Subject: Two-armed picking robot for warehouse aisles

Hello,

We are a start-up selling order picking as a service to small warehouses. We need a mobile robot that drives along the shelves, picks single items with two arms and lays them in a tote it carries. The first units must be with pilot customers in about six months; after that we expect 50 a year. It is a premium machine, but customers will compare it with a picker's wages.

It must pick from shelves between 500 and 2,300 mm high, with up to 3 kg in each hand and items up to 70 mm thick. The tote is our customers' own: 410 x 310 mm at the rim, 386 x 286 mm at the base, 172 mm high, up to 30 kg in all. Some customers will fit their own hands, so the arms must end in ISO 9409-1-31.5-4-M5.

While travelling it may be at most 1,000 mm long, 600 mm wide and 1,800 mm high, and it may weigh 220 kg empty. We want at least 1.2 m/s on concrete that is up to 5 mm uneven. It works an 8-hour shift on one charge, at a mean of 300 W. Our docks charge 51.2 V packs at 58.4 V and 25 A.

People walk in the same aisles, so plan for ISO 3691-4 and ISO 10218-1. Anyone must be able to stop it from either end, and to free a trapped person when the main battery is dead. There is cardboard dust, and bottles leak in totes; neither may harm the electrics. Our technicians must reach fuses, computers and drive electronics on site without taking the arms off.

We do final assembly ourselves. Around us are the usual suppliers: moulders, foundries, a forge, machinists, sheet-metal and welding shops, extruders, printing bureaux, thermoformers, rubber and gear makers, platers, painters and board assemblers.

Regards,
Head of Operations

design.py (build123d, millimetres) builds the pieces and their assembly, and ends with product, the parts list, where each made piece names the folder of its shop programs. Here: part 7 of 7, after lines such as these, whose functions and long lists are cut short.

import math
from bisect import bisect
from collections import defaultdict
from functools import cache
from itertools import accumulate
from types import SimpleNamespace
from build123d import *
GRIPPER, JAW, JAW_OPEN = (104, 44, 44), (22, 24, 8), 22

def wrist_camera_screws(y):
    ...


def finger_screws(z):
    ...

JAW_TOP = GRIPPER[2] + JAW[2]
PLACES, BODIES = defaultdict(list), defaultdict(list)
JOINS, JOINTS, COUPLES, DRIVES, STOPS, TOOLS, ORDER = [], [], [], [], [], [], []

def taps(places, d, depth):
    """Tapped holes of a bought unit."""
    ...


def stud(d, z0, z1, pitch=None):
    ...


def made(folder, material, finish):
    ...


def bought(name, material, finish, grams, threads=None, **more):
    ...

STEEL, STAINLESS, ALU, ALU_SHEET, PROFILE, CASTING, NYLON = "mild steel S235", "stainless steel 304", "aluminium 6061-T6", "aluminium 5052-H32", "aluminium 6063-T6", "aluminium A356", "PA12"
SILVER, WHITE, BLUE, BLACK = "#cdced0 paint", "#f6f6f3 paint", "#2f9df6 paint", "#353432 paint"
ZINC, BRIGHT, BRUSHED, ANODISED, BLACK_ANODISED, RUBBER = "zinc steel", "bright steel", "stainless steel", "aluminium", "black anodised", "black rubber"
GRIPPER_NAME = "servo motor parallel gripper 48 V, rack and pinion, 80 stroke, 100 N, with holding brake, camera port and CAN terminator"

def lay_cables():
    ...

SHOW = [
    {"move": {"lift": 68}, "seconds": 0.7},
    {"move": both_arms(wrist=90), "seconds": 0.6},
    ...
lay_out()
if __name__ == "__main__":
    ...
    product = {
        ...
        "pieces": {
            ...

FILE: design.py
            "Upper arm": made("upper_arm", CASTING, WHITE),
            "Upper arm plate": made("upper_arm_plate", ALU_SHEET, ANODISED),
            "Upper arm cover": made("upper_arm_cover", "ABS", BLUE),
            "Forearm": made("forearm", CASTING, WHITE),
            "Forearm plate": made("forearm_plate", ALU_SHEET, ANODISED),
            "Forearm cover": made("forearm_cover", "ABS", BLUE),
            "Large port grommet": bought("rubber grommet sleeve for a 20 hole in a 6 wall", "rubber EPDM", RUBBER, 1.1),
            "Small port grommet": bought("rubber grommet sleeve for a 20 hole in a 5 wall", "rubber EPDM", RUBBER, 0.9),
            "Tool flange": made("tool_flange", ALU, BLACK_ANODISED),
            "Flange grommet": bought("rubber grommet sleeve for a 12 hole", "rubber EPDM", RUBBER, 0.5),
            "Flange dowel": {"bought": "ISO2338 5x10"},
            "Gripper": bought(GRIPPER_NAME, "aluminium", BLACK_ANODISED, 560, taps(wrist_camera_screws(GRIPPER[1] / 2), 3, 6)),
            "Gripper pinion": bought(GRIPPER_NAME, "steel", BRIGHT, 4),
            "Gripper jaw": bought(GRIPPER_NAME, "steel", BRIGHT, 38, taps(finger_screws(JAW_TOP), 3, 6)),
            "Wrist camera": bought("short-range stereo camera, GMSL2 with power over its coaxial cable, 12 V 2 W", "aluminium", ANODISED, 45),
            "Finger": made("finger", ALU, ANODISED),
            "Finger pad": made("finger_pad", "rubber NBR", RUBBER),
            "Dowel 6x12": {"bought": "ISO2338 6x12"},
            "Dowel 8x20": {"bought": "ISO2338 8x20"},
            "Nut M12": {"bought": "ISO4032 M12"},
            "Nut M6": {"bought": "ISO4032 M6"},
            "Nut M5": {"bought": "ISO4032 M5"},
            "Lock nut": bought("bearing lock nut M10 x 1, with locking insert", "steel", "blackened steel", 8, [{**stud(10, 0, 8, 1)[0], "male": False}]),
            "Clinch nut M4": {"bought": "CLINCH M4"},
            "Clinch nut M6": {"bought": "CLINCH M6"},
            "Black screw M4x6": {"bought": "ISO7380 M4x6", "finish": "blackened steel"},
            "Button screw M3x8": {"bought": "ISO7380 M3x8", "finish": "zinc steel"},
            "Button screw M4x8": {"bought": "ISO7380 M4x8", "finish": "zinc steel"},
            "Button screw M4x10": {"bought": "ISO7380 M4x10", "finish": "zinc steel"},
            "Button screw M4x16": {"bought": "ISO7380 M4x16", "finish": "zinc steel"},
            "Button screw M4x25": {"bought": "ISO7380 M4x25", "finish": "zinc steel"},
            "Button screw M5x10": {"bought": "ISO7380 M5x10", "finish": "zinc steel"},
            "Button screw M5x12": {"bought": "ISO7380 M5x12", "finish": "zinc steel"},
            "Button screw M5x16": {"bought": "ISO7380 M5x16", "finish": "zinc steel"},
            "Button screw M5x20": {"bought": "ISO7380 M5x20", "finish": "zinc steel"},
            "Button screw M5x25": {"bought": "ISO7380 M5x25", "finish": "zinc steel"},
            "Button screw M5x50": {"bought": "ISO7380 M5x50", "finish": "zinc steel"},
            "Button screw M6x10": {"bought": "ISO7380 M6x10", "finish": "zinc steel"},
            "Button screw M6x12": {"bought": "ISO7380 M6x12", "finish": "zinc steel"},
            "Button screw M8x25": {"bought": "ISO7380 M8x25", "finish": "zinc steel"},
            "Screw M2.5x6": {"bought": "ISO4762 M2.5x6"},
            "Screw M2.5x8": {"bought": "ISO4762 M2.5x8"},
            "Screw M2.5x10": {"bought": "ISO4762 M2.5x10"},
            "Screw M3x8": {"bought": "ISO4762 M3x8"},
            "Screw M3x10": {"bought": "ISO4762 M3x10"},
            "Screw M3x12": {"bought": "ISO4762 M3x12"},
            "Screw M3x16": {"bought": "ISO4762 M3x16"},
            "Screw M3x25": {"bought": "ISO4762 M3x25"},
            "Screw M3x40": {"bought": "ISO4762 M3x40"},
            "Screw M3x50": {"bought": "ISO4762 M3x50"},
            "Screw M4x8": {"bought": "ISO4762 M4x8"},
            "Screw M4x10": {"bought": "ISO4762 M4x10"},
            "Screw M4x12": {"bought": "ISO4762 M4x12"},
            "Screw M4x20": {"bought": "ISO4762 M4x20"},
            "Screw M4x30": {"bought": "ISO4762 M4x30"},
            "Screw M4x40": {"bought": "ISO4762 M4x40"},
            "Screw M5x12": {"bought": "ISO4762 M5x12"},
            "Screw M5x16": {"bought": "ISO4762 M5x16"},
            "Screw M5x25": {"bought": "ISO4762 M5x25"},
            "Screw M5x35": {"bought": "ISO4762 M5x35"},
            "Screw M5x65": {"bought": "ISO4762 M5x65"},
            "Screw M6x12": {"bought": "ISO4762 M6x12"},
            "Screw M6x16": {"bought": "ISO4762 M6x16"},
            "Screw M6x20": {"bought": "ISO4762 M6x20"},
            "Screw M6x25": {"bought": "ISO4762 M6x25"},
            "Screw M6x30": {"bought": "ISO4762 M6x30"},
            "Screw M8x25": {"bought": "ISO4762 M8x25"},
            "Sunk screw M4x12": {"bought": "ISO10642 M4x12", "finish": "zinc steel"},
            "Sunk screw M3x6": {"bought": "ISO10642 M3x6", "finish": "zinc steel"},
            "Sunk screw M4x20": {"bought": "ISO10642 M4x20", "finish": "zinc steel"},
            "Sunk screw M8x30": {"bought": "ISO10642 M8x30", "finish": "zinc steel"},
            "Sunk screw M8x35": {"bought": "ISO10642 M8x35", "finish": "zinc steel"},
            "Tapping screw 2.9x9.5": {"bought": "TAPPING 2.9x9.5", "finish": "blackened steel"},
            "Tapping screw 2.9x13": {"bought": "TAPPING 2.9x13", "finish": "blackened steel"},
            "Tapping screw 2.9x19": {"bought": "TAPPING 2.9x19", "finish": "blackened steel"},
        },
        "bodies": BODIES,
        "joins": JOINS,
        # Each range holds alone. Together the safety controller keeps the moment of torso, arms and goods about the waist, worked out from the angles of all
        # axes with 3 kg in each hand, under 190 N m over a side (a wheel lifts at 345), 230 over the rear (365) and 210 over the tote (with a full one the
        # chassis would nod onto its buffers at 300). Laying goods in the tote takes 160 N m, and picking from the floor with the waist at 90 degrees 165.
        # Away from the tote, with the lift out, the waist runs at 10 degrees a second: a brake stop then gives the robot under 1 J, and it takes 7 to 10 to overturn it.
        # With lift and arms in and a full tote the chassis would nod at 3.1 m/s2, and it stops at 2. In any other pose the base only creeps, and stops at 0.5 m/s2.
        "joints": JOINTS,
        "stops": STOPS,
        "couples": COUPLES,
        "drives": DRIVES,  # stretched level with 3 kg, the shoulder takes 55.7 N m and the wrist 8.3; the peak torque is left for speeding up
        "tools": TOOLS,
        "rolls": {"along": [1, 0, 0], "wheels": [["left wheel", "Tyre-1"], ["right wheel", "Tyre-2"], *([f"castor wheel {k}", f"Castor wheel-{k}"] for k in (1, 2, 3, 4))]},
        "cables": lay_cables(),
        "order": ORDER,
        "show": SHOW,
        "carries": [{"on": ["Tote rail-1", "Tote rail-2"], "newtons": 300}],
        "spec": {"grams": 180000, "volts": 51.2, "watts": 300, "run_hours": 8},
    }
